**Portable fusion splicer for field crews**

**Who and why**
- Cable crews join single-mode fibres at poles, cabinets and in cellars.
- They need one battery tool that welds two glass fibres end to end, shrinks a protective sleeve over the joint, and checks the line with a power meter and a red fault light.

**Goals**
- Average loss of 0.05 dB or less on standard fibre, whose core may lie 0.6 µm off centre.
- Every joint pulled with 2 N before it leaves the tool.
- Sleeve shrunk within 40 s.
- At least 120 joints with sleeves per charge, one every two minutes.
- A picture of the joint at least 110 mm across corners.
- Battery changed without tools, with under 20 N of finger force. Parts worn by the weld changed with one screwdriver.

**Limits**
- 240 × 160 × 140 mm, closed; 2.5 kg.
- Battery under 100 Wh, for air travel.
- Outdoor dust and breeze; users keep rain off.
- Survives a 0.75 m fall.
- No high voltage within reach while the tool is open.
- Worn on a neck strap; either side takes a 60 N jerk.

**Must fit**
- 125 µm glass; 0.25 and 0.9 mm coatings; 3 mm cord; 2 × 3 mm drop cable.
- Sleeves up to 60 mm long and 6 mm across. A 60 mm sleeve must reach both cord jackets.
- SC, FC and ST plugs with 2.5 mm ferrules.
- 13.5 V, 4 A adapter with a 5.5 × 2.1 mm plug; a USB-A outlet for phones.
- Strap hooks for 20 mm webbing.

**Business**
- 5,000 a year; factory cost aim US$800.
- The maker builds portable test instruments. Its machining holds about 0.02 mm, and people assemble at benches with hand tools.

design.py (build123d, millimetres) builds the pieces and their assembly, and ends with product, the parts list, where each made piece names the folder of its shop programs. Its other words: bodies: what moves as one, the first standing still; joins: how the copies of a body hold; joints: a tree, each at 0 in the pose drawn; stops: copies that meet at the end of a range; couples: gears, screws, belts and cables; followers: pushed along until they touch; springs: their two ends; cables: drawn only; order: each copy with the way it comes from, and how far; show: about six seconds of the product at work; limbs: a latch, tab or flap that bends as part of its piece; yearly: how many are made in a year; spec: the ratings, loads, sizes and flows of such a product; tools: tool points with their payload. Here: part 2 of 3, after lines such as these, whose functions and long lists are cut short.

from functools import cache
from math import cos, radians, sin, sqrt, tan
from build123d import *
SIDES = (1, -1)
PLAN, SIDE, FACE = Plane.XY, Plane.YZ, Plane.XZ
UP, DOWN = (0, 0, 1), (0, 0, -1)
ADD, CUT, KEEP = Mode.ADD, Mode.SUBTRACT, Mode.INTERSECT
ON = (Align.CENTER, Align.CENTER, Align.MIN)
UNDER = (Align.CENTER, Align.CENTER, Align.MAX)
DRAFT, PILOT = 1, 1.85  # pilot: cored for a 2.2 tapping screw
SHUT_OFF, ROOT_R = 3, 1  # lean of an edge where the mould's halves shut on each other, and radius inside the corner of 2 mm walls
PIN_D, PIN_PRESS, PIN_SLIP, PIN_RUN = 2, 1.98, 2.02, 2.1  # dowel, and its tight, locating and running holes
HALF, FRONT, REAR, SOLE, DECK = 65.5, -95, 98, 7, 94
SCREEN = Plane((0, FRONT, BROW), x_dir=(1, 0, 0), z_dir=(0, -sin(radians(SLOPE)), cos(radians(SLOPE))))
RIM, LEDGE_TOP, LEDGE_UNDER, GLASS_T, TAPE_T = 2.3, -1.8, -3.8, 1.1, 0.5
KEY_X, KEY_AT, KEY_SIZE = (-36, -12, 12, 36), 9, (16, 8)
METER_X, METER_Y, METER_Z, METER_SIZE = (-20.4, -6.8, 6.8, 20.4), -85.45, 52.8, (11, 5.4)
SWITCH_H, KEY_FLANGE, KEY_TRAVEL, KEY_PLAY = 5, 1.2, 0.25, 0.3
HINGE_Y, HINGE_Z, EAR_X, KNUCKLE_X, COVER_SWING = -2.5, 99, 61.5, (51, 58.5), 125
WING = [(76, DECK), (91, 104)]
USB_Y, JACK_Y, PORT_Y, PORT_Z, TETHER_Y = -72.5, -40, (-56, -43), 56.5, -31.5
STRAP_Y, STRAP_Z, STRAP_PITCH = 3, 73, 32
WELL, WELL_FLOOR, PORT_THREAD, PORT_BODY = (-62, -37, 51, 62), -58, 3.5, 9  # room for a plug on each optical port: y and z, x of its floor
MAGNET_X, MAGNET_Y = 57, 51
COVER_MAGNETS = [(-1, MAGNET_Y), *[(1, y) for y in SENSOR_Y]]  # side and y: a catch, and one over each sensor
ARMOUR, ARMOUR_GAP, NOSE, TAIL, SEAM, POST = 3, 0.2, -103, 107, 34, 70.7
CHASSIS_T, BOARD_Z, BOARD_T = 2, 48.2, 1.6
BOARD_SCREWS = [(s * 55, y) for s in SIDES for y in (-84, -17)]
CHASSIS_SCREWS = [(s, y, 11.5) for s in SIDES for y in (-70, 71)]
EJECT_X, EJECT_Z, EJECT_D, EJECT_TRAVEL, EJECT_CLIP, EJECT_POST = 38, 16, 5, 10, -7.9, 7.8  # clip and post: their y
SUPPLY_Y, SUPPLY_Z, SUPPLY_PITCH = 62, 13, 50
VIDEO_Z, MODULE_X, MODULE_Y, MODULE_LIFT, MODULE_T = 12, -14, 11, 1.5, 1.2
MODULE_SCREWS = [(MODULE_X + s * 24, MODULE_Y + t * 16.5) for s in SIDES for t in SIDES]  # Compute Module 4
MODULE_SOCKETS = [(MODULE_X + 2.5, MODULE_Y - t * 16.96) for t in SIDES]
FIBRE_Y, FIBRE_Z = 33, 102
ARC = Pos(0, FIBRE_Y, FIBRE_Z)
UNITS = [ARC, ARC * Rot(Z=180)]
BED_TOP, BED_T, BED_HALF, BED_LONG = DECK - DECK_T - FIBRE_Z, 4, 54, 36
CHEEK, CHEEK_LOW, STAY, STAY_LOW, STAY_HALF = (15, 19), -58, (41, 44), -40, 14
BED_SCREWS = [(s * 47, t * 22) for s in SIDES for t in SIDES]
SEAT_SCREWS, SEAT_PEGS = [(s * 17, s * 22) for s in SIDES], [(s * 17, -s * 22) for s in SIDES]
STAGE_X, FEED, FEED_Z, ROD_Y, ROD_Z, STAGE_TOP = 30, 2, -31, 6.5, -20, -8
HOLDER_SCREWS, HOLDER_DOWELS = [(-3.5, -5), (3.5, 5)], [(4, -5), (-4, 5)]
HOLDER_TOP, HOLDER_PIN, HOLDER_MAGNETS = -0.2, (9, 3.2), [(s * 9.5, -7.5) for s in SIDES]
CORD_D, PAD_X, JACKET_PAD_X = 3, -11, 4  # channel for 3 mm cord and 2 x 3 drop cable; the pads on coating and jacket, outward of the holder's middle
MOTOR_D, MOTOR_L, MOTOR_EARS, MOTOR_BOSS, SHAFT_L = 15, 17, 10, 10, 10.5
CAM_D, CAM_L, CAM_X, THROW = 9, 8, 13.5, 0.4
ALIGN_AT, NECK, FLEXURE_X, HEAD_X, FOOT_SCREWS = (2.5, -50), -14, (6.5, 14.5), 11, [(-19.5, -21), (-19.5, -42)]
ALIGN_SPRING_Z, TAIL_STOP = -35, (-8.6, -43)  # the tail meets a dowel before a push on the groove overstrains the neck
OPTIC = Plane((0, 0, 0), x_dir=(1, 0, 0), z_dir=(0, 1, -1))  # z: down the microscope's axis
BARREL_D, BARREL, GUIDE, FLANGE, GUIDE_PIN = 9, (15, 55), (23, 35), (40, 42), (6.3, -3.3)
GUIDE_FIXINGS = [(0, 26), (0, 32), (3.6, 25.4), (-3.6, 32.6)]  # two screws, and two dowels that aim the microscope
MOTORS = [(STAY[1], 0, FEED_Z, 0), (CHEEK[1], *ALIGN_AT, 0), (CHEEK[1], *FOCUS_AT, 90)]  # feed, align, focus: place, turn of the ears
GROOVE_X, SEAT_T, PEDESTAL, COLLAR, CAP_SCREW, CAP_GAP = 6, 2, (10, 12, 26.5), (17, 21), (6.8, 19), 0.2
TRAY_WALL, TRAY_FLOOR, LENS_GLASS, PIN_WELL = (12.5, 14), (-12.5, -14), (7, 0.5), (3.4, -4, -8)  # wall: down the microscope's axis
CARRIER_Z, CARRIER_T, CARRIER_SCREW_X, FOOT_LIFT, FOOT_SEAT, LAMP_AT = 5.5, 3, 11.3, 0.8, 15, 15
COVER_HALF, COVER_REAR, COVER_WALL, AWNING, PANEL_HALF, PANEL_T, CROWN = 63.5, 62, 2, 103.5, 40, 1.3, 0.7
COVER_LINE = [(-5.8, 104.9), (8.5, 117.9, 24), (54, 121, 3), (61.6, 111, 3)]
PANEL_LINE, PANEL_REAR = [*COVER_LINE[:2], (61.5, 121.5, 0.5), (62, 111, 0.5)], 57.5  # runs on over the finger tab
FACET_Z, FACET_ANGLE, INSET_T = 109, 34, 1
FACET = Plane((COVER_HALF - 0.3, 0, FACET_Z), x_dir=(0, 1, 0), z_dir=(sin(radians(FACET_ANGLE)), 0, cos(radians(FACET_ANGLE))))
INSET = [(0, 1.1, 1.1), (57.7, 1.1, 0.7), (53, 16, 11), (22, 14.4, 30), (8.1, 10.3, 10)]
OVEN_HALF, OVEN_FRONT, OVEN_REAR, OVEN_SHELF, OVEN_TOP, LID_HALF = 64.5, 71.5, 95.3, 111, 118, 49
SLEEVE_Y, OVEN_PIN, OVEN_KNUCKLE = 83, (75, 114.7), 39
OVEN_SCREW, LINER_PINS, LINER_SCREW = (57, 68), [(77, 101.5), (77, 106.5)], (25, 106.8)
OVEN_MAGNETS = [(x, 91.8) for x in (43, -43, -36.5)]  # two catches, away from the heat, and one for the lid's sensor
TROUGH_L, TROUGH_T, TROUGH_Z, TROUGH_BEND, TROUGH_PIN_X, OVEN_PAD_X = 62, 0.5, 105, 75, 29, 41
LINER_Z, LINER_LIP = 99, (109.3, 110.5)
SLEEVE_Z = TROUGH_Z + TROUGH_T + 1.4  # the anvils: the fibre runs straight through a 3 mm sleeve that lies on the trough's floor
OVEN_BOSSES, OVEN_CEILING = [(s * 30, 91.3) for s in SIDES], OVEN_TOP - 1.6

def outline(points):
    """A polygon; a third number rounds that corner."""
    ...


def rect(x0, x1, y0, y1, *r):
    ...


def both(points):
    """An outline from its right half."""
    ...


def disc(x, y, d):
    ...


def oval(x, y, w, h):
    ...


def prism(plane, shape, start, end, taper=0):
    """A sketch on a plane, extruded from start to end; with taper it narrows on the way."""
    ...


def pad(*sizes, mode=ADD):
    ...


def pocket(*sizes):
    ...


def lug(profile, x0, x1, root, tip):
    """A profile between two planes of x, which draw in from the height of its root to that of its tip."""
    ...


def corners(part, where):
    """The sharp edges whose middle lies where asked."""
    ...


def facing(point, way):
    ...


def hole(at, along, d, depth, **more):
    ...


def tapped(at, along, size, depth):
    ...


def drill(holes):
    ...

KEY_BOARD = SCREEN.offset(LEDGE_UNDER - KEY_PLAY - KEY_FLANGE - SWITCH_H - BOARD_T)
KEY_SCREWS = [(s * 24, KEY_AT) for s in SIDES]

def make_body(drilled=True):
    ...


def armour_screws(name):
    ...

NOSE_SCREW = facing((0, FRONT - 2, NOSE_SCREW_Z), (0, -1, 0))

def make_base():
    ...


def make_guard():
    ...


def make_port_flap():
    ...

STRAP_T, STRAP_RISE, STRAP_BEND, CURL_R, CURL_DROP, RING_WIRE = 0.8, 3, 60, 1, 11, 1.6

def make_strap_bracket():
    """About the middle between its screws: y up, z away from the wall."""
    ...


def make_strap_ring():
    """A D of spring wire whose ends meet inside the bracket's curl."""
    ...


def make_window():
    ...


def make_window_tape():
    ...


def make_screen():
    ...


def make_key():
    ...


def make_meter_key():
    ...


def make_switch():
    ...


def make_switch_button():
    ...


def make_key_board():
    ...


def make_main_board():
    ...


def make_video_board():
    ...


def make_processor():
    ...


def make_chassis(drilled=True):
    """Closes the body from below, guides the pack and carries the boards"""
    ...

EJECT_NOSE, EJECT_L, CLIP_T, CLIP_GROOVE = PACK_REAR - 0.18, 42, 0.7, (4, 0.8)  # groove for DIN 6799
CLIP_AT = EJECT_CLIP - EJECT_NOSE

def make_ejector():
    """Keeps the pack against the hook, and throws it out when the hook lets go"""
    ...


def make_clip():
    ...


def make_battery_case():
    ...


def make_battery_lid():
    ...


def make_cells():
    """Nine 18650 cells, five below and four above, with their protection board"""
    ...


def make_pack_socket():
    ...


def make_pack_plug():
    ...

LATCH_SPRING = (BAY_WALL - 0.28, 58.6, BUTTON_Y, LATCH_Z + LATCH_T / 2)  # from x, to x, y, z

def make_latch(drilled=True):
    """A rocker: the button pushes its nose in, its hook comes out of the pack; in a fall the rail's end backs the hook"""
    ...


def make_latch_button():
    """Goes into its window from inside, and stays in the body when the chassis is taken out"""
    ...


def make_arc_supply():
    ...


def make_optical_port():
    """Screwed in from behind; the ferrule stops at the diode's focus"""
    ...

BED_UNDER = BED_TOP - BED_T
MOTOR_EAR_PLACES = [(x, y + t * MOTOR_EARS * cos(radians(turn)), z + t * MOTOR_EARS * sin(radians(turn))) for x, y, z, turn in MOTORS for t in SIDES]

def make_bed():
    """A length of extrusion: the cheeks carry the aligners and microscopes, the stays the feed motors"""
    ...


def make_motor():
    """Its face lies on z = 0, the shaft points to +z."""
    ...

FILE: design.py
def make_motor_shaft():
    with BuildPart() as shaft:
        pad(PLAN, disc(0, 0, 3), -3, SHAFT_L)
        pocket(PLAN, rect(-2, 2, 1, 2), 3, SHAFT_L)
    return shaft.part


SET_SCREW_AT, HUB, HUB_D, SCREW_END = 8, (3.5, 13.5), 8, 28  # from the motor's face
RELIEF, SHAFT_BORE, BORE_END = (2.3, 2), 3.02, SHAFT_L + 0.8

CAM = (CHEEK[1] - CAM_X, CHEEK[1] - CAM_X + CAM_L)
CAM_HOLES = [hole((0, -THROW, CAM[0]), UP, 2.8, CAM_L + 1.5, ream=SHAFT_BORE), tapped((0, CAM_D / 2, SET_SCREW_AT), (0, -1, 0), 2, CAM_D / 2)]  # the thread runs on past the shaft's flat
SCREW_HOLES = [tapped((0, HUB_D / 2, SET_SCREW_AT), (0, -1, 0), 2, 3.3)]


def make_cam():
    with BuildPart() as cam:
        pad(PLAN, disc(0, 0, CAM_D), *CAM)
        drill(CAM_HOLES)
    return cam.part


def make_feed_screw():
    with BuildPart() as screw:
        pad(PLAN, disc(0, 0, HUB_D), *HUB)
        pad(PLAN, disc(0, 0, RELIEF[0]), HUB[1], HUB[1] + RELIEF[1])
        pad(PLAN, disc(0, 0, 3), HUB[1] + RELIEF[1], SCREW_END)
        chamfer(screw.edges().sort_by(Axis.Z)[-1], 0.4)
        pocket(PLAN, disc(0, 0, SHAFT_BORE), HUB[0], BORE_END)
        drill(SCREW_HOLES)
    return screw.part


CARRIAGE_X, CARRIAGE_HALF, ARM_T, NUT_D, NUT_FLANGE = (CHEEK[1] + FEED, STAY[0] - FEED), 11, 5, 5, (7, 1)
CARRIAGE_SECTION = [(CARRIAGE_X[0], -36.5), (CARRIAGE_X[0] + ARM_T, -36.5), (CARRIAGE_X[0] + ARM_T, -24.5), (CARRIAGE_X[1], -24.5), (CARRIAGE_X[1], BED_UNDER - 0.5),
                    (STAGE_X + 7, BED_UNDER - 0.5), (STAGE_X + 7, STAGE_TOP), (STAGE_X - 7, STAGE_TOP), (STAGE_X - 7, BED_UNDER - 0.5), (CARRIAGE_X[0], BED_UNDER - 0.5)]
FEED_SPRING_SEAT, NUT_SEAT = CARRIAGE_X[0] + 12, NUT_D + 0.03
CARRIAGE_HOLES = [*[hole((CARRIAGE_X[1], t * ROD_Y, ROD_Z), (-1, 0, 0), 2.8, 20, ream=3.04) for t in SIDES],
                  hole((CARRIAGE_X[0], 0, ROD_Z), (1, 0, 0), 4.3, FEED_SPRING_SEAT - CARRIAGE_X[0]),
                  hole((CARRIAGE_X[0], 0, FEED_Z), (1, 0, 0), 4.8, ARM_T + 1.5, ream=NUT_D),
                  *[tapped((STAGE_X + x, y, STAGE_TOP), DOWN, 2, 5.5) for x, y in HOLDER_SCREWS],
                  *[hole((STAGE_X + x, y, STAGE_TOP), DOWN, 1.85, 5, ream=PIN_PRESS) for x, y in HOLDER_DOWELS]]


def make_carriage():
    with BuildPart() as carriage:
        pad(FACE, CARRIAGE_SECTION, -CARRIAGE_HALF, CARRIAGE_HALF)
        drill(CARRIAGE_HOLES)
    return carriage.part


def make_feed_nut():
    with BuildPart() as nut:
        Cylinder(NUT_SEAT / 2, ARM_T, align=ON)
        chamfer(nut.edges().sort_by(Axis.Z)[-1], 0.3)
        Cylinder(NUT_FLANGE[0] / 2, NUT_FLANGE[1], align=UNDER)
        Hole(1.5)
    return nut.part


TAIL_Y, TAIL_END, FOOT_END, FLEXURE_TOP, HEAD_TOP, HEAD_HALF = (-7, ALIGN_AT[0] - CAM_D / 2), -54, -45, BED_TOP - 0.6, -4, 3
NECK_R, NECK_T = 2.5, 0.5
FOOT_Y = (NECK - NECK_R - 6, NECK - NECK_R)
ALIGN_SPRING = (10.7, FOOT_Y[0] + 5, TAIL_Y[0] + 1.5)  # x, from y, to y
SPRING_BORE = hole((ALIGN_SPRING[0], FOOT_Y[0], ALIGN_SPRING_Z), (0, 1, 0), 4.2, ALIGN_SPRING[2] - FOOT_Y[0], tap=5, tap_depth=8)


def flexure_outline():
    reach, inside = NECK_R + NECK_T / 2, 2.2
    with BuildSketch() as sketch:
        add(outline([(HEAD_HALF, HEAD_TOP), (-HEAD_HALF, HEAD_TOP), (-HEAD_HALF, FLEXURE_TOP, inside), (FOOT_Y[0], FLEXURE_TOP, 1), (FOOT_Y[0], FOOT_END, 1), (FOOT_Y[1], FOOT_END, 1),
                     (FOOT_Y[1], NECK - reach), (NECK + NECK_R, NECK - reach), (TAIL_Y[0], -21, inside), (TAIL_Y[0], TAIL_END, 1), (TAIL_Y[1], TAIL_END, 1), (TAIL_Y[1], -19, inside), (HEAD_HALF, NECK)]))
        with Locations((NECK, NECK + reach), (NECK, NECK - reach)):
            Circle(NECK_R, mode=CUT)
    return sketch.sketch


def make_flexure():
    """The neck lies 45 degrees below the fibre and bends as the cam pushes the tail; it is wide, so that the fibre's drag doesn't twist it"""
    with BuildPart() as flexure:
        pad(SIDE, flexure_outline(), FLEXURE_X[0], CHEEK[0])
        pocket(SIDE, rect(FOOT_Y[1], 5, TAIL_END, 0), FLEXURE_X[1], CHEEK[0])  # only the foot touches the cheek
        pocket(SIDE, rect(NECK + NECK_R, 5, FLEXURE_TOP, 0), HEAD_X, CHEEK[0])
        drill([SPRING_BORE, *[tapped((CHEEK[0], y, z), (-1, 0, 0), 2.5, 9) for y, z in FOOT_SCREWS]])
    return flexure.part


def make_v_groove():
    """90 degrees, for 125 micrometre cladding; before and behind the foot a steep mouth, 3 wide, leads the fibre down into it."""
    with BuildPart() as block:
        pad(SIDE, [(0, -0.09)] + both([(0.09, 0), (1.5, 2.5), (HEAD_HALF, 2.5), (HEAD_HALF, HEAD_TOP)]), GROOVE_X - 3, GROOVE_X + 3)
        pocket(PLAN, rect(GROOVE_X - 2, GROOVE_X + 2, -HEAD_HALF, HEAD_HALF), 0, 3)
        pad(SIDE, rect(-HEAD_HALF, HEAD_HALF, HEAD_TOP, -2), GROOVE_X + 3, HEAD_X)
    return block.part


GUIDE_X = (-6, CHEEK[0])
GUIDE_HOLES = [hole((0, 0, GUIDE[1]), DOWN, 8.8, 15.5, ream=BARREL_D), hole((*GUIDE_PIN, GUIDE[1]), DOWN, 1.85, 5, ream=PIN_PRESS),
               *[tapped((CHEEK[0], *at), (-1, 0, 0), 2, 7) for at in GUIDE_FIXINGS[:2]], *[hole((CHEEK[0], *at), (-1, 0, 0), 1.9, 5.5, ream=PIN_SLIP) for at in GUIDE_FIXINGS[2:]]]


def make_lens_guide():
    with BuildPart() as guide:
        pad(PLAN, rect(*GUIDE_X, -6, 6), *GUIDE)
        drill(GUIDE_HOLES)
    return guide.part


FLANGE_D, BARREL_FIT, BARREL_BORE, LENS_SEAT = 18, BARREL_D - 0.04, 5.4, (6.1, 4)
BARREL_HOLES = [hole((*GUIDE_PIN, FLANGE[1]), DOWN, PIN_RUN, 3)]


def make_barrel():
    with BuildPart() as barrel:
        pad(PLAN, disc(0, 0, BARREL_FIT), *BARREL)
        pad(PLAN, disc(0, 0, FLANGE_D), *FLANGE)
        pocket(PLAN, disc(0, 0, BARREL_BORE), *BARREL)
        pocket(PLAN, disc(0, 0, LENS_SEAT[0]), BARREL[0], BARREL[0] + LENS_SEAT[1])
        drill(BARREL_HOLES)
    return barrel.part


def make_lens():
    with BuildPart() as lens:
        with BuildSketch(FACE):
            with BuildLine():
                Polyline((0, 3.7), (0, 0), (3, 0), (3, 2.8))
                RadiusArc((3, 2.8), (0, 3.7), -5.48)
            make_face()
        revolve(axis=Axis.Z)
    return lens.part


def make_camera():
    with BuildPart() as camera:
        Box(12, 12, 1.2, align=ON)
        Cylinder(5.5, 2, align=UNDER)
        Cylinder(BARREL_D / 2, 2, align=UNDER, mode=CUT)
    return camera.part


HOLDER_HALF, TONGUE, RIDGE, VEE_APEX, PAD_SLOT, HORN = 15, 6, (1.6, 0.9), -0.3, 6, 1
HOLDER_SECTION = [(-12, STAGE_TOP), (12, STAGE_TOP), (12, 4.1), (10.5, 5.6), (7.5, 5.6), (6, 4.1), (6, HOLDER_TOP), *both([(RIDGE[0], HOLDER_TOP), RIDGE]), (-12, HOLDER_TOP)]
HOLDER_SEAT, COUNTERBORE, HOLDER_SLOT, MAGNET_SEAT = -5, 4.5, TONGUE + 0.2, (6.1, 3)  # counterbore: DIN 974
DOWEL_SLOT = 3  # its length
CORD_FROM = PAD_X + PAD_SLOT / 2 + HORN


def holder_pin_hole(s):
    return [hole((s * HOLDER_HALF, *HOLDER_PIN), (-s, 0, 0), 1.95, 27, ream=PIN_PRESS)]


def dowel_slot():
    """Points at the other dowel, so that it only keeps the holder from turning"""
    slotted, other = (Vector(at) for at in HOLDER_DOWELS)
    with BuildSketch() as slot:
        SlotCenterPoint(slotted, slotted + (other - slotted).normalized() * (DOWEL_SLOT - PIN_SLIP) / 2, PIN_SLIP)
    return slot.sketch


def make_holder(s=1):
    """s: the way outward. Two V horns centre coatings of 0.25 and 0.9 mm under the pad; a jacket lies right behind them, so a 60 mm sleeve laps both jackets"""
    with BuildPart() as holder:
        pad(SIDE, HOLDER_SECTION, -HOLDER_HALF, HOLDER_HALF)
        pocket(PLAN, rect(-HOLDER_SLOT, HOLDER_SLOT, 5, 13), HOLDER_TOP, 6)
        for start, end in ((PAD_X - PAD_SLOT / 2, PAD_X + PAD_SLOT / 2), (CORD_FROM, HOLDER_HALF)):
            pocket(PLAN, rect(s * start, s * end, -2, 2), HOLDER_TOP, RIDGE[1])
        pocket(SIDE, [(0, VEE_APEX), (2, VEE_APEX + 2), (-2, VEE_APEX + 2)], -HOLDER_HALF, HOLDER_HALF)
        pocket(PLAN, oval(s * HOLDER_HALF, 0, 2 * (HOLDER_HALF - CORD_FROM), CORD_D), -CORD_D / 2, HOLDER_TOP)
        for places, d, floor in ((HOLDER_MAGNETS, MAGNET_SEAT[0], HOLDER_TOP - MAGNET_SEAT[1]), (HOLDER_SCREWS, 2.4, STAGE_TOP), (HOLDER_SCREWS, COUNTERBORE, HOLDER_SEAT), (HOLDER_DOWELS[1:], PIN_SLIP, STAGE_TOP)):
            for x, y in places:
                pocket(PLAN, disc(x, y, d), floor, HOLDER_TOP)
        pocket(PLAN, dowel_slot(), STAGE_TOP, HOLDER_TOP)
        drill(holder_pin_hole(s))
    return holder.part


def make_left_holder():
    return make_holder(-1)


HOLDER_LID_HOLES = [hole((TONGUE, *HOLDER_PIN), (-1, 0, 0), PIN_RUN, 13)]
HOLDER_LID_Z, HOLDER_SWING, PAD_CHANNEL, PAD_SEAT = (1.2, 5.2), 105, 2.3, 3.2
HEEL = (HOLDER_PIN[1] - HOLDER_TOP + 2 * cos(radians(HOLDER_SWING))) / sin(radians(HOLDER_SWING))  # meets the holder when open


def make_holder_lid(drilled=True):
    y, z = HOLDER_PIN
    with BuildPart() as lid:
        pad(PLAN, both([(5, -15, 1.5), (6, -12, 1), (14, -12, 2.5), (14, 5.5, 1), (TONGUE, 5.5), (TONGUE, 13)]), *HOLDER_LID_Z, DRAFT)
        pad(SIDE, [(-16, HOLDER_LID_Z[0]), (y + 2, HOLDER_LID_Z[0], 2), (y + HEEL, HOLDER_LID_Z[1]), (-16, HOLDER_LID_Z[1])], -HOLDER_HALF, HOLDER_HALF, mode=KEEP)
        pocket(PLAN, rect(-12, 12, -10, 3.5, 1.5), HOLDER_LID_Z[1], HOLDER_LID_Z[1] - 0.5)
        for at in HOLDER_MAGNETS:
            pad(PLAN, disc(*at, MAGNET_SEAT[0] + 2.1), HOLDER_LID_Z[0], HOLDER_TOP)
            pocket(PLAN, disc(*at, MAGNET_SEAT[0]), HOLDER_TOP, HOLDER_TOP + MAGNET_SEAT[1])
        pocket(PLAN, rect(-HOLDER_HALF, HOLDER_HALF, -PAD_CHANNEL, PAD_CHANNEL), HOLDER_LID_Z[0], PAD_SEAT)
        drill(HOLDER_LID_HOLES * drilled)
    return lid.part


PAD_OUTLINE, PAD_T = rect(-2.8, 2.8, -2, 2, 0.8), 4  # 50 Shore A, squeezed 0.6
JACKET_PAD, JACKET_PAD_T = rect(-8, 8, -2, 2, 0.8), 3  # a cord squeezes it 1.3


def make_fibre_pad():
    return prism(PLAN, PAD_OUTLINE, 0, PAD_T)


def make_jacket_pad():
    return prism(PLAN, JACKET_PAD, 0, JACKET_PAD_T)


SEAT_TOP, KERB_TOP = BED_TOP + SEAT_T, HEAD_TOP - 1
SEAT_HOLES = [hole((0, s * 8, -8), (0, s, -1), 5, 4.5) for s in SIDES]


def slant(d, z):
    """The point at height z of the plane that lies d down the microscope's axis."""
    return z + d * sqrt(2), z


def tray():
    """Catches offcuts and drips under the arc, and is wiped out from above."""
    return lug(both([slant(TRAY_WALL[0], TRAY_FLOOR[0]), slant(TRAY_WALL[0], SEAT_TOP)]), -4.5, 4.5, SEAT_TOP, TRAY_FLOOR[0])


def seat_hollows():
    """Under one pedestal, and round one flexure's head."""
    half, inner, outer = PEDESTAL
    return [prism(PLAN, rect(-half + 2, half - 2, inner + 2, outer - 2, 1), BED_TOP, -3.2, DRAFT),
            lug([slant(TRAY_WALL[1], BED_TOP), slant(TRAY_WALL[1], -5), (slant(TRAY_WALL[1], -5)[0], BED_TOP)], -5, 5, BED_TOP, -5),
            prism(PLAN, rect(FLEXURE_X[0] - 0.4, HEAD_X + 0.4, -HEAD_HALF - 2, HEAD_HALF + 0.6), BED_TOP, KERB_TOP, 0.5)]

def make_electrode_seat(drilled=True):
    """Two hollow pedestals on a plate that shuts the bed's window; the microscopes look through the tray's glazed walls, and the flexures rise through kerbs"""
    half, inner, outer = PEDESTAL
    with BuildPart() as seat:
        pad(PLAN, rect(-20, 20, -outer, outer, 1.5), BED_TOP, SEAT_TOP)
        pad(SIDE, both([slant(TRAY_WALL[1], TRAY_FLOOR[1]), slant(TRAY_WALL[1], BED_TOP)]), -6, 6)
        for turn in (0, 180):
            with BuildPart(mode=Mode.PRIVATE) as side:
                pad(PLAN, rect(-half, half, inner, outer, 1.5), BED_TOP, 0, DRAFT)
                add(lug([slant(TRAY_WALL[0], SEAT_TOP), slant(TRAY_WALL[0], -5), (slant(TRAY_WALL[0], -5)[0], SEAT_TOP)], -7, 7, SEAT_TOP, -5))
                pad(PLAN, rect(FLEXURE_X[0] - 1.6, HEAD_X + 1.6, -HEAD_HALF - 3.2, HEAD_HALF + 1.8, 1), SEAT_TOP, KERB_TOP, DRAFT)
            add(side.part, rotation=(0, 0, turn))
            add(seat_hollows(), rotation=(0, 0, turn), mode=CUT)
        add(tray(), mode=CUT)
        for t in SIDES:
            y = t * CAP_SCREW[1]
            pad(PLAN, rect(-half + 1, half - 1, y - 3, y + 3), -3, PIN_WELL[2], DRAFT)
            pocket(FACE, disc(0, 0, 2.02), t * (1 - inner), -t * COLLAR[0])
            pocket(FACE, disc(0, 0, 3), -t * COLLAR[0], -t * (COLLAR[1] + 0.1))
            pocket(PLAN, disc(0, y, 2.1), 0, PIN_WELL[1])
            pocket(PLAN, disc(0, y, PIN_WELL[0]), *PIN_WELL[1:])
            for s in SIDES:
                pocket(PLAN, disc(s * CAP_SCREW[0], y, 3), 0, -5)  # M2 insert
        for screw, peg in zip(SEAT_SCREWS, SEAT_PEGS):
            pocket(PLAN, disc(*screw, 2.4), BED_TOP, SEAT_TOP)
            pad(PLAN, disc(*peg, PIN_D), BED_TOP, BED_TOP - 2.5)
        drill(SEAT_HOLES * drilled)
    return seat.part


def make_potting():
    """Seals a contact pin's tail and the end of its lead in their well"""
    with BuildPart() as potting:
        pad(PLAN, disc(0, 0, PIN_WELL[0]), *PIN_WELL[1:])
        Hole(0.75, 10)
        add(make_contact_pin(), mode=CUT)
    return potting.part


def make_electrode_cap():
    """Stands clear of the seat, so that its screws clamp the electrode's collar."""
    half, inner, outer = PEDESTAL
    with BuildPart() as cap:
        pad(PLAN, rect(-half + 0.2, half - 0.2, inner + 0.2, outer - 0.2, 1.5), CAP_GAP, 4, 3)
        fillet(cap.faces().sort_by(Axis.Z)[-1].edges(), 0.6)
        pocket(FACE, disc(0, 0, 2.2), -inner + 1, -COLLAR[0])
        pocket(FACE, disc(0, 0, 3), -COLLAR[0], -COLLAR[1] - 0.1)
        for s in SIDES:
            pocket(PLAN, disc(s * CAP_SCREW[0], CAP_SCREW[1], 2.4), 0, 4)
            pocket(PLAN, rect(s * 4.4, s * 11, inner, outer), 2, 4)
    return cap.part


def make_electrode():
    with BuildPart() as electrode:
        with BuildSketch():
            Polygon((0, 1), (1, 4.5), (1, COLLAR[0]), (1.5, COLLAR[0]), (1.5, COLLAR[1]), (0, COLLAR[1]), align=None)
        revolve(axis=Axis.Y)
    return electrode.part


def make_contact_pin():
    with BuildPart() as pin:
        pad(PLAN, disc(0, 0, 2), -2, -6)
        pad(PLAN, disc(0, 0, 1), -2, -1.5)
    return pin.part


# ---- Wind cover

LAMP = Plane((0, 0, 0), x_dir=(1, 0, 0), z_dir=(0, 1, 1))
CARRIER_HOLES = [hole((0, s * LAMP_AT / sqrt(2), LAMP_AT / sqrt(2)), (0, -s, -1), 3.1, 9) for s in SIDES]
FIBRE_NOTCH = [(FIBRE_Y + y, z) for y, z in both([(11, DECK - 1), (7.9, 100.4), (5.4, 104)])]  # over the fibre rest
COVER_HOLES = [hole((s * (KNUCKLE_X[1] + 0.15), HINGE_Y, HINGE_Z), (-s, 0, 0), 3.1, 8.5) for s in SIDES]


def cover_line(out=0, crown=0, points=COVER_LINE):
    """The cover seen from the side."""
    nose, *top, back = points
    with BuildSketch() as line:
        add(outline([(nose[0] - 0.3, 85), nose, *[(y, z + crown, r) for y, z, r in top], back, (COVER_REAR + 0.2, 85)]))
        if out:
            offset(amount=out, kind=Kind.INTERSECTION)
    return line.sketch


@cache
def cover_form(out=0):
    with BuildPart() as form:
        pad(SIDE, cover_line(out), -HALF, HALF)
        pad(PLAN, rect(-COVER_HALF - out, COVER_HALF + out, -20, COVER_REAR + 0.5 + out, 7 + out), DECK, 125, DRAFT, mode=KEEP)
        split(bisect_by=FACET.offset(out), keep=Keep.BOTTOM)
        split(bisect_by=Plane((-FACET.origin.X, 0, FACET_Z), z_dir=(-FACET.z_dir.X, 0, FACET.z_dir.Z)).offset(out), keep=Keep.BOTTOM)
        if not out:
            fillet([e for f in form.faces() if abs(abs(f.normal_at().X) - FACET.z_dir.X) < 0.001 for e in f.edges() if e.center().Z > FACET_Z + 0.5], 3)
    return form.part


def panel_plan(out=0):
    return both([(PANEL_HALF + out, COVER_LINE[0][0] - out), (PANEL_HALF + out, 51.5 + out, 2.5), (25 + out / 2, 51.5 + out, 2), (19 + out / 2, PANEL_REAR + out, 2)])


def awning_room():
    """Over the hinge, and higher where the open cover comes down beside the ears."""
    return prism(PLAN, rect(-70, 70, -12, 2.95), DECK, AWNING, SHUT_OFF) + [prism(PLAN, rect(s * (EAR_X - 0.5), s * 69, -11, HINGE_Y + 1.1), AWNING, AWNING + 2.5, SHUT_OFF) for s in SIDES]


def make_wind_cover(drilled=True):
    with BuildPart() as cover:
        add(cover_form())
        pad(PLAN, both([(26, 50), (19.5, 59, 2)]), 112, 121, DRAFT)  # finger tab
        with BuildPart():  # raised frame of the panel
            pad(SIDE, cover_line(PANEL_T - 0.1), -HALF, HALF)
            pad(PLAN, both([(PANEL_HALF + 2.2, COVER_LINE[0][0]), (PANEL_HALF + 2.2, 53.5, 3)]), AWNING + 1, 125, mode=KEEP)
            pocket(PLAN, panel_plan(0.2), AWNING, 125)
            add(cover_form(-1), mode=CUT)
        with BuildPart(mode=CUT):
            pad(FACET, offset(outline(INSET), 0.7, mode=Mode.PRIVATE), 0.1, -0.6, 38)
            with BuildPart():  # three-cornered facet beside the panel
                pad(PLAN, [(44.5, -3.8, 1), (57.5, -3.8, 0.8), (49.5, 5, 1), (44.5, 5, 1)], AWNING, 125)
                add(cover_form(-0.6), mode=CUT)
            mirror(about=SIDE)
        with BuildPart(mode=CUT) as hollow:
            add(cover_form(-COVER_WALL))
            pocket(PLAN, rect(-HALF - 2, HALF + 2, 2.5, 4.9), 115, DECK, DRAFT)  # wind skirt
            fillet(corners(hollow.part, lambda p: p.Z > DECK + 1 and p.Y > 2), ROOT_R)
            for s, y in COVER_MAGNETS:
                pocket(PLAN, rect(s * (MAGNET_X - 3.5), s * 70, y - 3.5, y + 3.5, 3.4), 118, DECK, DRAFT)
            for s in SIDES:
                pocket(PLAN, disc(s * CARRIER_SCREW_X, FIBRE_Y, 4.8), 120, FIBRE_Z + CARRIER_Z + CARRIER_T, DRAFT)
                pocket(PLAN, disc(s * GROOVE_X, FIBRE_Y, 6.2), 120, FIBRE_Z + FOOT_SEAT - 1.5)
        add(awning_room(), mode=CUT)
        for s in SIDES:
            with BuildPart():
                add(lug([(HINGE_Y - 3.3, AWNING + 1), (HINGE_Y - 3.15, HINGE_Z - 3.6, 3.1), (HINGE_Y + 3.6, HINGE_Z - 3.6, 3.5), (HINGE_Y + 3.7, HINGE_Z), (3.5, HINGE_Z), (3.5, 111)],
                        s * (KNUCKLE_X[0] - 0.15), s * (KNUCKLE_X[1] + 0.15), 112, DECK))
                add(cover_form(), mode=KEEP)
                pocket(PLAN, rect(s * (KNUCKLE_X[0] + 2.5), s * (KNUCKLE_X[1] - 2.5), HINGE_Y - 1.8, 1.5), DECK, AWNING + 0.5, DRAFT)  # cored out
            pocket(SIDE, FIBRE_NOTCH, s * 60, s * HALF)
            pocket(PLAN, disc(s * CARRIER_SCREW_X, FIBRE_Y, PILOT), FIBRE_Z + CARRIER_Z + CARRIER_T, 117.5, 0.5)
            pocket(PLAN, disc(s * GROOVE_X, FIBRE_Y, 3.8), FIBRE_Z + CARRIER_Z, FIBRE_Z + FOOT_SEAT)
        for s, y in COVER_MAGNETS:
            pocket(PLAN, disc(s * MAGNET_X, y, 4.1), DECK, DECK + 1.5)
            pocket(PLAN, disc(s * MAGNET_X, y, 3.2), DECK, 109, DRAFT)
        drill(COVER_HOLES * drilled)
    return cover.part


def make_cover_panel():
    with BuildPart() as panel:
        for x, crown in ((-PANEL_HALF, 0), (-25, 0), (-18, CROWN), (18, CROWN), (25, 0), (PANEL_HALF, 0)):
            with BuildSketch(SIDE.offset(x)):
                add(cover_line(PANEL_T, crown, PANEL_LINE))
        loft(ruled=True)
        pocket(SIDE, cover_line(), -HALF, HALF)
        pocket(SIDE, rect(50, 60, 100, COVER_LINE[2][1]), -HALF, HALF)
        pad(PLAN, panel_plan(), COVER_LINE[0][1] + 0.3, 125, mode=KEEP)
    return panel.part


def make_cover_inset():
    return prism(PLAN, INSET, 0, INSET_T)


def make_lamp_carrier(drilled=True):
    """Aims a lamp into each microscope and guides the presser feet"""
    top, d = CARRIER_Z + CARRIER_T, LAMP_AT / sqrt(2)
    with BuildPart() as carrier:
        pad(PLAN, rect(-3, 3, -d - 2.1, d + 2.1, 0.5), CARRIER_Z, 13, DRAFT)
        pad(SIDE, both([(d + 3, CARRIER_Z), (d + 3, d - 3), (d - 2, d + 2), (4, top)]), -3, 3, mode=KEEP)
        pad(PLAN, rect(-CARRIER_SCREW_X - 3, CARRIER_SCREW_X + 3, -4, 4, 2), CARRIER_Z, top)
        for s in SIDES:
            pocket(PLAN, disc(s * GROOVE_X, 0, 3.15), CARRIER_Z, top)
            pocket(PLAN, disc(s * CARRIER_SCREW_X, 0, 2.4), CARRIER_Z, top)
        drill(CARRIER_HOLES * drilled)
    return carrier.part


FOOT_COLLAR = CARRIER_Z + CARRIER_T + FOOT_LIFT
FOOT_STEPS = [(3, 0, FOOT_COLLAR), (4.6, FOOT_COLLAR, FOOT_COLLAR + 1), (2.6, FOOT_COLLAR + 1, FOOT_COLLAR + 2.5)]  # diameter, from, to


def make_presser_foot():
    with BuildPart() as foot:
        for d, low, high in FOOT_STEPS:
            pad(PLAN, disc(0, 0, d), low, high)
    return foot.part


# ---- Oven

OVEN_HOLES = [*[hole((s * OVEN_HALF, y, z), (-s, 0, 0), 2.5, 3.5) for s in SIDES for y, z in LINER_PINS],
              *[hole((s * OVEN_HALF, *OVEN_PIN), (-s, 0, 0), PIN_D, OVEN_HALF - OVEN_KNUCKLE + 2.5) for s in SIDES],
              *[hole((s * LINER_SCREW[0], OVEN_FRONT, LINER_SCREW[1]), (0, 1, 0), 2.4, 3.5) for s in SIDES]]
LINER_HOLES = [*[hole((s * 61.8, y, z), (-s, 0, 0), 2.6, 3.9) for s in SIDES for y, z in LINER_PINS],
               *[hole((s * LINER_SCREW[0], OVEN_FRONT + 2, LINER_SCREW[1]), (0, 1, 0), 1.9, 6.5) for s in SIDES],
               *[hole((s * TROUGH_PIN_X, SLEEVE_Y - 5.6, TROUGH_Z - PIN_D / 2), (0, 1, 0), 1.85, 12.5, ream=PIN_PRESS) for s in SIDES]]
OVEN_LID_HOLES = [hole((s * LID_HALF, *OVEN_PIN), (-s, 0, 0), PIN_D + 0.2, 16) for s in SIDES]
OVEN_SWING = 97


def wing_room():
    """The body's wings close these notches in the front blocks"""
    notch = [(WING[0][0] - 0.4, DECK), (SLEEVE_Y - 1.4, DECK + 4), (SLEEVE_Y - 1.1, DECK)]
    return [prism(SIDE, notch, s * (HALF - 3.3), s * 100) for s in SIDES]


def hearth(out=0):
    return [(x, SLEEVE_Y + y, 0.8) for x, y in both([(32.8 + out, -5.6 - out), (34.5 + out, -4.4 - out), (46.8 + out, -4.4 - out), (46.8 + out, 5.6 + out)])]


def hearth_room():
    """Takes the liner; its ends lean where the fibre slots open into it"""
    low = SLEEVE_Z - 2.5
    return prism(PLAN, hearth(0.3), low, OVEN_SHELF, 0.5) + prism(PLAN, rect(-47.5, 47.5, SLEEVE_Y - 4.4, SLEEVE_Y + 4.4), low, OVEN_SHELF, SHUT_OFF)


@cache
def oven_form(out=0):
    slot = (SLEEVE_Y - 2.2 + out, SLEEVE_Y + 2.2 - out)
    with BuildPart() as form:
        pad(PLAN, both([(HALF - 2.8 + out, OVEN_FRONT - out), (HALF - 2.8 + out, OVEN_REAR + out, 8 + out)]), DECK, OVEN_SHELF + out, DRAFT)
        if out:
            fillet(form.faces().sort_by(Axis.Z)[-1].edges(), ROOT_R)
            for s in SIDES:  # square over the liner's bosses
                pad(PLAN, rect(s * (LINER_SCREW[0] - 3), s * (LINER_SCREW[0] + 3), OVEN_FRONT - out, SLEEVE_Y), DECK, OVEN_SHELF + out, DRAFT)
        for s in SIDES:
            with BuildPart() as ends:  # a cap behind the fibre slot and a block before it
                pad(PLAN, [(s * (LID_HALF + 0.8 - out), slot[1] - 0.5), (s * (HALF - 2.8 + out), slot[1] - 0.5), (s * (HALF - 2.8 + out), OVEN_REAR + out, 8 + out), (s * (LID_HALF + 0.8 - out), OVEN_REAR + out)],
                    DECK, OVEN_TOP + 2 + out, DRAFT)
                pad(FACE, both([(HALF, DECK), (HALF, OVEN_TOP - 0.5 + out), (LID_HALF, OVEN_TOP + 1.8 + out)]), -REAR, -SLEEVE_Y, mode=KEEP)
                pad(PLAN, rect(s * (LID_HALF + 0.2 - out), s * (OVEN_HALF + out), OVEN_FRONT - out, slot[0] + 0.5), DECK, OVEN_TOP + out, DRAFT)
                pocket(PLAN, rect(s * 40, s * 70, *slot), OVEN_TOP + 3, DECK, DRAFT)
                if out:
                    fillet(corners(ends.part, lambda p: p.Z > DECK + 1), ROOT_R)
            pocket(PLAN, rect(s * 40, s * 70, *slot), OVEN_TOP + 3, SLEEVE_Z - 0.5 + out, DRAFT)
    return form.part


def make_oven_housing(drilled=True):
    y, z = OVEN_PIN
    with BuildPart() as oven:
        add(oven_form())
        add(oven_form(-2), mode=CUT)
        for s in SIDES:
            pad(PLAN, rect(s * (OVEN_SCREW[0] - 4), s * (OVEN_SCREW[0] + 4), OVEN_SCREW[1] - 3.8, OVEN_FRONT + 1.5, 2), DECK, DECK + 2.5)
            pocket(PLAN, disc(s * OVEN_SCREW[0], OVEN_SCREW[1], 9), OVEN_TOP, DECK + 2.5, 0.5)
            pocket(PLAN, disc(s * OVEN_SCREW[0], OVEN_SCREW[1], 2.9), DECK, DECK + 2.5)
            add(lug([(y - 3.2, OVEN_SHELF - 1), (y + 3.3, OVEN_SHELF - 1), (y + 3.1, OVEN_TOP, 3), (y - 3, OVEN_TOP, 3)], s * (OVEN_KNUCKLE - 1.5), s * (OVEN_KNUCKLE + 1.5), OVEN_SHELF - 1, OVEN_TOP + 1))
        add([*wing_room(), hearth_room()], mode=CUT)
        for bx, by in OVEN_BOSSES:
            pad(PLAN, [(bx - 2.5, by - 2.4, 2.4), (bx + 2.5, by - 2.4, 2.4), (bx + 2.5, OVEN_REAR - 1), (bx - 2.5, OVEN_REAR - 1)], OVEN_SHELF - 1, DECK, 0.5)
            pocket(PLAN, disc(bx, by, PILOT), DECK, DECK + 9, 0.5)
        for at in OVEN_MAGNETS[:2]:
            pocket(PLAN, disc(*at, 4.1), OVEN_SHELF - 1, OVEN_SHELF)
        drill(OVEN_HOLES * drilled)
    return oven.part


def trough_room():
    return prism(PLAN, rect(-TROUGH_L / 2 - 0.4, TROUGH_L / 2 + 0.4, SLEEVE_Y - 4.3, SLEEVE_Y + 4.3), LINER_Z, LINER_LIP[0], 0.5)


def make_oven_liner(drilled=True):
    """Keeps the heat from the housing. The fibre lies on its two anvils; the trough lies between its lips and two pins, free to grow"""
    low, top = LINER_Z, LINER_LIP[1]
    with BuildPart() as liner:
        pad(PLAN, both([(61.8, 74.6), (61.8, 79, 0.5), (56.5, 79), (46, SLEEVE_Y + 5.6)]), low, low + 2)
        pad(PLAN, hearth(), low, top, DRAFT)
        for s in SIDES:
            pocket(PLAN, rect(s * (TROUGH_L / 2 - 0.2), s * LID_HALF, OVEN_FRONT, OVEN_REAR), top, SLEEVE_Z, DRAFT)
            pocket(PLAN, rect(s * 33.5, s * 45, SLEEVE_Y - 2.6, SLEEVE_Y + 3.6, 1), low, SLEEVE_Z - 2, DRAFT)
            pad(PLAN, [(s * 56.5, 74.6), (s * 61.8, 74.6), (s * 61.8, 79, 0.5), (s * 56.5, 79)], low, 109, 0.5)
            pad(PLAN, rect(s * LINER_SCREW[0] - 2.3, s * LINER_SCREW[0] + 2.3, OVEN_FRONT + 2.1, SLEEVE_Y - 4.6), low, OVEN_SHELF - 2.1, DRAFT)
        add(trough_room(), mode=CUT)
        pocket(PLAN, rect(-TROUGH_L / 2, TROUGH_L / 2, SLEEVE_Y - 3.2, SLEEVE_Y + 3.2), *LINER_LIP)
        drill(LINER_HOLES * drilled)
    return liner.part


TROUGH_FLOOR, TROUGH_SIDE, HEATER_T = 4, 3.5, 0.2  # flat lengths, for sleeves to 6 x 60


def channel(middle, thickness, length):
    with BuildPart() as part:
        with BuildSketch(SIDE):
            with BuildLine():
                floor = Line((0, middle), (TROUGH_FLOOR / 2, middle))
                bend = JernArc(floor @ 1, floor % 1, 2 * TROUGH_T - middle, TROUGH_BEND)
                Line(bend @ 1, bend @ 1 + TROUGH_SIDE * (bend % 1))
            trace(line_width=thickness)
            mirror(about=SIDE)
        extrude(amount=length / 2, both=True)
    return part.part


def make_trough():
    return channel(TROUGH_T / 2, TROUGH_T, TROUGH_L)


def make_heater():
    """Wraps the trough's floor and sides."""
    return channel(-HEATER_T / 2, HEATER_T, 54)


OVEN_PAD, OVEN_PAD_T = rect(-5, 5, -2.5, 2.5, 1), 11


def make_oven_pad():
    return prism(PLAN, OVEN_PAD, 0, OVEN_PAD_T)


OVEN_WINDOW, FILM_T = rect(-20, 20, 73, 78.5, 1), 0.5
LID_ROOT_R, LID_BACK = 0.8, 119.3  # back: height to which the lid's top slopes up


def lid_notches():
    """Room for the two knuckles, and for a finger under the tab."""
    y, z = OVEN_PIN
    with BuildPart() as finger:
        pad(PLAN, rect(-HALF, HALF, OVEN_REAR + 0.1, TAIL), OVEN_SHELF, OVEN_TOP, DRAFT)
        fillet(finger.faces().sort_by(Axis.Z)[-1].edges().sort_by(Axis.Y)[0], LID_ROOT_R)
        pad(PLAN, rect(-46, 46, y, REAR + 5), OVEN_SHELF, OVEN_TOP, SHUT_OFF, mode=KEEP)
    return [*[prism(PLAN, rect(s * (OVEN_KNUCKLE - 2.1), s * (OVEN_KNUCKLE + 2.1), y - 5, y + 4.1), OVEN_SHELF, OVEN_TOP + 1, DRAFT) for s in SIDES], finger.part]


def make_oven_lid(drilled=True):
    y, z = OVEN_PIN
    with BuildPart() as lid:
        pad(PLAN, rect(-LID_HALF, LID_HALF, y - 3.4, OVEN_REAR + 0.5, 1), OVEN_SHELF, 121, DRAFT)
        pad(SIDE, [(y - 3.5, OVEN_SHELF + 0.3, 3.3), (y + 5, OVEN_SHELF + 0.3), (y + 5, OVEN_SHELF), (REAR, OVEN_SHELF), (REAR, LID_BACK), (y + 5, OVEN_TOP), (y - 3.3, OVEN_TOP)], -HALF, HALF, mode=KEEP)
        pad(PLAN, rect(-45.5, 45.5, OVEN_REAR - 2, REAR, 1), OVEN_TOP - LID_ROOT_R, 120.2)
        with BuildPart(mode=CUT) as hollow:
            pad(PLAN, rect(-LID_HALF + 2, LID_HALF - 2, y - 1.4, OVEN_REAR - 1.5, 1), OVEN_SHELF, OVEN_CEILING, DRAFT)
            fillet(hollow.faces().sort_by(Axis.Z)[-1].edges(), LID_ROOT_R)
            for at in OVEN_MAGNETS:
                pocket(PLAN, disc(*at, 6.9), OVEN_TOP, OVEN_SHELF, DRAFT)
            for s in SIDES:
                pocket(PLAN, rect(s * (OVEN_KNUCKLE - 4.5), s * (OVEN_KNUCKLE + 4.5), y - 4, y + 5), OVEN_TOP, OVEN_SHELF, DRAFT)
        add(lid_notches(), mode=CUT)
        for at in OVEN_MAGNETS:
            pocket(PLAN, disc(*at, 4.1), OVEN_SHELF, OVEN_SHELF + 2)
            pocket(PLAN, disc(*at, 3), OVEN_SHELF, OVEN_CEILING, DRAFT)
        pocket(PLAN, offset(outline(OVEN_WINDOW), 0.1), OVEN_TOP - 0.5, OVEN_TOP + 1)
        pocket(PLAN, rect(-18.5, 18.5, 74.2, 77.3, 1), OVEN_TOP - 2, OVEN_TOP)
        drill(OVEN_LID_HOLES * drilled)
    return lid.part


def make_oven_window():
    return prism(PLAN, OVEN_WINDOW, 0, FILM_T)


def make_warning_label():
    """Lies on the slope of the lid's top, and faces the user when the lid stands open"""
    return prism(PLAN, rect(-12, 12, -5, 5, 1), 0, 0.2)

# ---- Springs and standard parts

SPRINGS = {  # wire, outside, active coils, free length, fitted length
    "Feed spring": (0.4, 4, 14, 21, FEED_SPRING_SEAT - CHEEK[1]),
    "Align spring": (0.5, 4, 10, 16, ALIGN_SPRING[2] - ALIGN_SPRING[1]),
    "Focus spring": (0.6, 11, 2.5, 9, FLANGE[0] - GUIDE[1]),
    "Foot spring": (0.2, 3.4, 6, 6.5, FOOT_SEAT - FOOT_COLLAR - 1),
    "Latch spring": (0.4, 4, 6, 10.5, LATCH_SPRING[1] - LATCH_SPRING[0]),
    "Ejector spring": (0.7, 7, 14, 33, EJECT_POST - EJECT_CLIP - CLIP_T),
}


def make_spring(name):
    wire, outside, *_, fitted = SPRINGS[name]
    with BuildPart() as spring:
        Cylinder(outside / 2, fitted, align=ON)
        Hole(outside / 2 - wire)
    return spring.part


def make_screw(d, length, head, high, point=0, socket=0):
    with BuildPart() as screw:
        Cylinder(head / 2, high, align=ON)
        fillet(screw.edges().sort_by(Axis.Z)[-1], high * (0.1 if socket else 0.5))
        Cylinder(d / 2, length - point, align=UNDER)
        with Locations((0, 0, point - length)):
            if point:
                Cone(0.2, d / 2, point, align=UNDER)
        with BuildSketch(PLAN.offset(high)):
            if socket:
                RegularPolygon(socket / 2, 6, major_radius=False)
            else:
                Rectangle(head / 2, d / 5)
                Rectangle(d / 5, head / 2)
        extrude(amount=-high * 0.55, mode=CUT)
    return screw.part


def make_sunk_screw():
    with BuildPart() as screw:
        with BuildSketch(FACE):
            Polygon((0, 0), (2.5, 0), (1.25, -1.25), (1.25, -7), (0.1, -10), (0, -10), align=None)
        revolve(axis=Axis.Z)
    return screw.part


def make_round(d, length, bore=0):
    with BuildPart() as part:
        Cylinder(d / 2, length, align=ON)
        if bore:
            Hole(bore / 2)
        else:
            chamfer(part.edges().filter_by(GeomType.CIRCLE), min(d, length) / 10)
    return part.part


def make_grooved_pin(d, length, start, end):
    """Three ridges stand up beside its grooves, from start to end."""
    with BuildPart() as pin:
        add(make_round(d, length))
        with BuildSketch(PLAN.offset(start)):
            with PolarLocations(d / 2 - 0.15, 3):
                Circle(0.2)
        extrude(amount=end - start)
    return pin.part


def make_nut(collar=0):
    with BuildPart() as nut:
        with BuildSketch():
            RegularPolygon(2.75, 6, major_radius=False)
        extrude(amount=2.4)
        Cylinder(2.6, 2.4 + collar, align=ON)
        Hole(1.5)
    return nut.part


def make_insert():
    with BuildPart() as insert:
        Cylinder(1.5, 4, align=UNDER)
        Hole(1)
    return insert.part


def make_grommet(d, bore, panel, flange):
    with BuildPart() as grommet:
        with Locations((0, 0, flange / 2), (0, 0, -panel - flange / 2)):
            Cylinder(d / 2 + flange, flange)
        fillet(grommet.edges().filter_by(GeomType.CIRCLE), 0.4 * flange)
        Cylinder(d / 2, panel, align=UNDER)
        Hole(bore / 2)
    return grommet.part


def make_lamp():
    with BuildPart() as lamp:
        Cylinder(1.5, 5.2, align=ON)
        fillet(lamp.edges().sort_by(Axis.Z)[-1], 1.4)
        Cylinder(1.9, 1, align=ON)
        Box(3, 0.5, 4, align=UNDER)
    return lamp.part


def on_motor(k):
    """The frame of a unit's motor k: z along its shaft, x along its ears."""
    x, y, z, turn = MOTORS[k]
    return Plane((x, y, z), x_dir=(0, -1, 0), z_dir=(-1, 0, 0)).location * Rot(Z=turn)


# the flat of each shaft faces its set screw, square to the way that the cam pushes
SHAFTS = [unit * on_motor(k) * Rot(Z=turn) for unit in UNITS for k, turn in enumerate((180, 180, 135))]
CAM_SHAFTS = [SHAFTS[k] for k in (1, 2, 4, 5)]
OPTICS = [unit * OPTIC.location for unit in UNITS]
HOLDERS = [ARC * Pos(s * STAGE_X, 0, 0) for s in SIDES]
ALIGN_SPRING_PLACE = facing((*ALIGN_SPRING[:2], ALIGN_SPRING_Z), (0, 1, 0))
EJECTOR = Plane((EJECT_X, EJECT_NOSE, EJECT_Z), x_dir=(-1, 0, 0), z_dir=(0, 1, 0)).location
OVEN_SENSOR = Pos(OVEN_MAGNETS[2][0], 90.5, OVEN_SHELF - 2)
WARNING_LABEL = Plane((0, OVEN_PIN[0] + 5, OVEN_TOP), x_dir=(1, 0, 0), z_dir=(0, OVEN_TOP - LID_BACK, REAR - OVEN_PIN[0] - 5)).location * Pos(0, 6.6, 0)
MODULE_Z = VIDEO_Z + BOARD_T + MODULE_LIFT
CAP_SCREWS = [unit * Pos(s * CAP_SCREW[0], CAP_SCREW[1], 0) for unit in UNITS for s in SIDES]
KEYS = [KEY_BOARD.location * Pos(x, KEY_AT, BOARD_T) for x in KEY_X]
METER_KEYS = [Plane((x, METER_Y, METER_Z), x_dir=(1, 0, 0), z_dir=(0, -1, 0)).location for x in METER_X]
STRAPS = [Plane((s * HALF, STRAP_Y, STRAP_Z), x_dir=(0, s, 0), z_dir=(s, 0, 0)).location for s in SIDES]
RINGS = [strap * Pos(0, -CURL_DROP, STRAP_RISE - CURL_R) for strap in STRAPS]
HINGES = [Plane((0, HINGE_Y, HINGE_Z), x_dir=(0, s, 0), z_dir=(s, 0, 0)).location for s in SIDES]
LAMPS = [unit * LAMP.location * Pos(0, 0, LAMP_AT + 1) * Rot(X=180) for unit in UNITS]
X = (1, 0, 0)

if __name__ == "__main__":
    here = Location()
    tapper, long_tapper = make_screw(2.2, 8, 4.2, 1.8, 1.8), make_screw(2.2, 9.5, 4.2, 1.8, 1.8)
    pan2, pan25, pan3 = make_screw(2, 5, 4, 1.6), make_screw(2.5, 5, 5, 2.1), make_screw(3, 8, 5.6, 2.4)
    cap2, long_cap2, hinge_screw = make_screw(2, 8, 3.8, 2, socket=1.5), make_screw(2, 10, 3.8, 2, socket=1.5), make_screw(3, 20, 5.5, 3, socket=2.5)
    magnet, washer, switch, button = make_round(4, 1.5), make_round(7, 0.5, 3.2), make_switch(), make_switch_button()
    motor, shaft, inset, port = make_motor(), make_motor_shaft(), make_cover_inset(), make_optical_port()
    dowel = make_round(PIN_D, 8)
    copies = lambda piece, places: [place * piece for place in places]
    twice = lambda piece, place=here: [unit * place * piece for unit in UNITS]
    assembly = Compound(children=[
        here * make_body(),  # Body-1
        here * make_base(),  # Base-1
        here * make_guard(),  # Guard-1
        *copies(pan25, armour_screws("guard")[0::2] + [NOSE_SCREW] + armour_screws("base")),  # Armour screw
        *copies(pan25, armour_screws("guard")[1::2]),  # Post screw
        here * make_port_flap(),  # Port flap-1
        facing((WELL_FLOOR + PORT_THREAD, PORT_Y[0], PORT_Z), (-1, 0, 0)) * port,  # Meter port-1
        facing((WELL_FLOOR + PORT_THREAD, PORT_Y[1], PORT_Z), (-1, 0, 0)) * port,  # Locator port-1
        *copies(make_strap_bracket(), STRAPS),  # Strap bracket
        *copies(make_strap_ring(), RINGS),  # Strap ring
        *copies(make_screw(2.5, 4, 5, 2.1), [strap * Pos(t * STRAP_PITCH / 2, 0, STRAP_T) for strap in STRAPS for t in SIDES]),  # Strap screw
        SCREEN.offset(LEDGE_TOP).location * make_screen(),  # Screen-1
        SCREEN.offset(LEDGE_TOP).location * make_window_tape(),  # Window tape-1
        SCREEN.offset(LEDGE_TOP + TAPE_T).location * make_window(),  # Window-1
        KEY_BOARD.location * make_key_board(),  # Key board-1
        *copies(pan2, [KEY_BOARD.location * Pos(x, y) * Rot(X=180) for x, y in KEY_SCREWS]),  # Key board screw
        *copies(switch, KEYS),  # Key switch
        *copies(button, KEYS),  # Key switch button
        *copies(make_key(), [place * Pos(0, 0, SWITCH_H) for place in KEYS]),  # Key
        *copies(switch, METER_KEYS),  # Meter switch
        *copies(button, METER_KEYS),  # Meter switch button
        *copies(make_meter_key(), [place * Pos(0, 0, SWITCH_H) for place in METER_KEYS]),  # Meter key
        here * make_chassis(),  # Chassis-1
        *copies(make_sunk_screw(), [facing((s * HALF, y, z), (s, 0, 0)) for s, y, z in CHASSIS_SCREWS]),  # Chassis screw
        Pos(0, 0, BOARD_Z) * make_main_board(),  # Main board-1
        *copies(tapper, [Pos(x, y, BOARD_Z + BOARD_T) for x, y in BOARD_SCREWS]),  # Main board screw
        here * make_pack_plug(),  # Pack plug-1
        Pos(0, 0, VIDEO_Z) * make_video_board(),  # Video board-1
        *copies(Box(22.6, 3.8, MODULE_LIFT, align=UNDER), [Pos(x, y, MODULE_Z) for x, y in MODULE_SOCKETS]),  # Module socket
        *copies(make_round(4.5, MODULE_LIFT, 2.4), [Pos(x, y, VIDEO_Z + BOARD_T) for x, y in MODULE_SCREWS]),  # Module spacer
        Pos(MODULE_X, MODULE_Y, MODULE_Z) * make_processor(),  # Processor-1
        *copies(long_tapper, [Pos(x, y, MODULE_Z + MODULE_T) for x, y in MODULE_SCREWS]),  # Module screw
        Pos(0, SUPPLY_Y, SUPPLY_Z) * make_arc_supply(),  # Arc supply-1
        *copies(tapper, [Pos(s * SUPPLY_PITCH / 2, SUPPLY_Y, SUPPLY_Z + 1.5) for s in SIDES]),  # Supply screw
        here * make_latch(),  # Latch-1
        here * make_latch_button(),  # Latch button-1
        facing((LATCH_SPRING[0], *LATCH_SPRING[2:]), X) * make_spring("Latch spring"),  # Latch spring-1
        EJECTOR * make_ejector(),  # Ejector-1
        EJECTOR * Pos(0, 0, CLIP_AT) * make_clip(),  # Ejector clip-1
        EJECTOR * Pos(0, 0, CLIP_AT + CLIP_T) * make_spring("Ejector spring"),  # Ejector spring-1
        here * make_battery_case(),  # Battery case-1
        here * make_battery_lid(),  # Battery lid-1
        here * make_cells(),  # Cells-1
        here * make_pack_socket(),  # Pack socket-1
        ARC * make_bed(),  # Bed-1
        *copies(pan3, [Pos(x, FIBRE_Y + y, DECK) for x, y in BED_SCREWS]),  # Bed screw
        *twice(motor, on_motor(0)),  # Feed motor
        *copies(shaft, SHAFTS[0::3]),  # Feed motor shaft
        *copies(motor, [unit * on_motor(k) for unit in UNITS for k in (1, 2)]),  # Cam motor
        *copies(shaft, CAM_SHAFTS),  # Cam motor shaft
        *copies(pan2, [unit * facing((x + 1, y, z), X) for unit in UNITS for x, y, z in MOTOR_EAR_PLACES]),  # Motor screw
        *copies(prism(PLAN, disc(0, 0, 2), 0, -3), [place * facing((0, 4, SET_SCREW_AT), (0, 1, 0)) for place in SHAFTS]),  # Set screw
        *copies(make_feed_screw(), SHAFTS[0::3]),  # Feed screw
        *copies(make_cam(), [place * Pos(0, THROW, 0) for place in CAM_SHAFTS]),  # Cam
        *twice(make_carriage()),  # Carriage
        *twice(make_feed_nut(), facing((CARRIAGE_X[0] + ARM_T, 0, FEED_Z), (-1, 0, 0))),  # Feed nut
        *copies(make_round(3, 28), [unit * facing((STAY[1], t * ROD_Y, ROD_Z), (-1, 0, 0)) for unit in UNITS for t in SIDES]),  # Guide rod
        *twice(make_spring("Feed spring"), facing((CHEEK[1], 0, ROD_Z), X)),  # Feed spring
        *twice(make_flexure()),  # Flexure
        *copies(make_screw(2.5, 10, 4.5, 2.5, socket=2), [unit * facing((CHEEK[1], y, z), X) for unit in UNITS for y, z in FOOT_SCREWS]),  # Flexure screw
        *twice(dowel, facing((CHEEK[1], *TAIL_STOP), (-1, 0, 0))),  # Flexure stop
        *twice(make_spring("Align spring"), ALIGN_SPRING_PLACE),  # Align spring
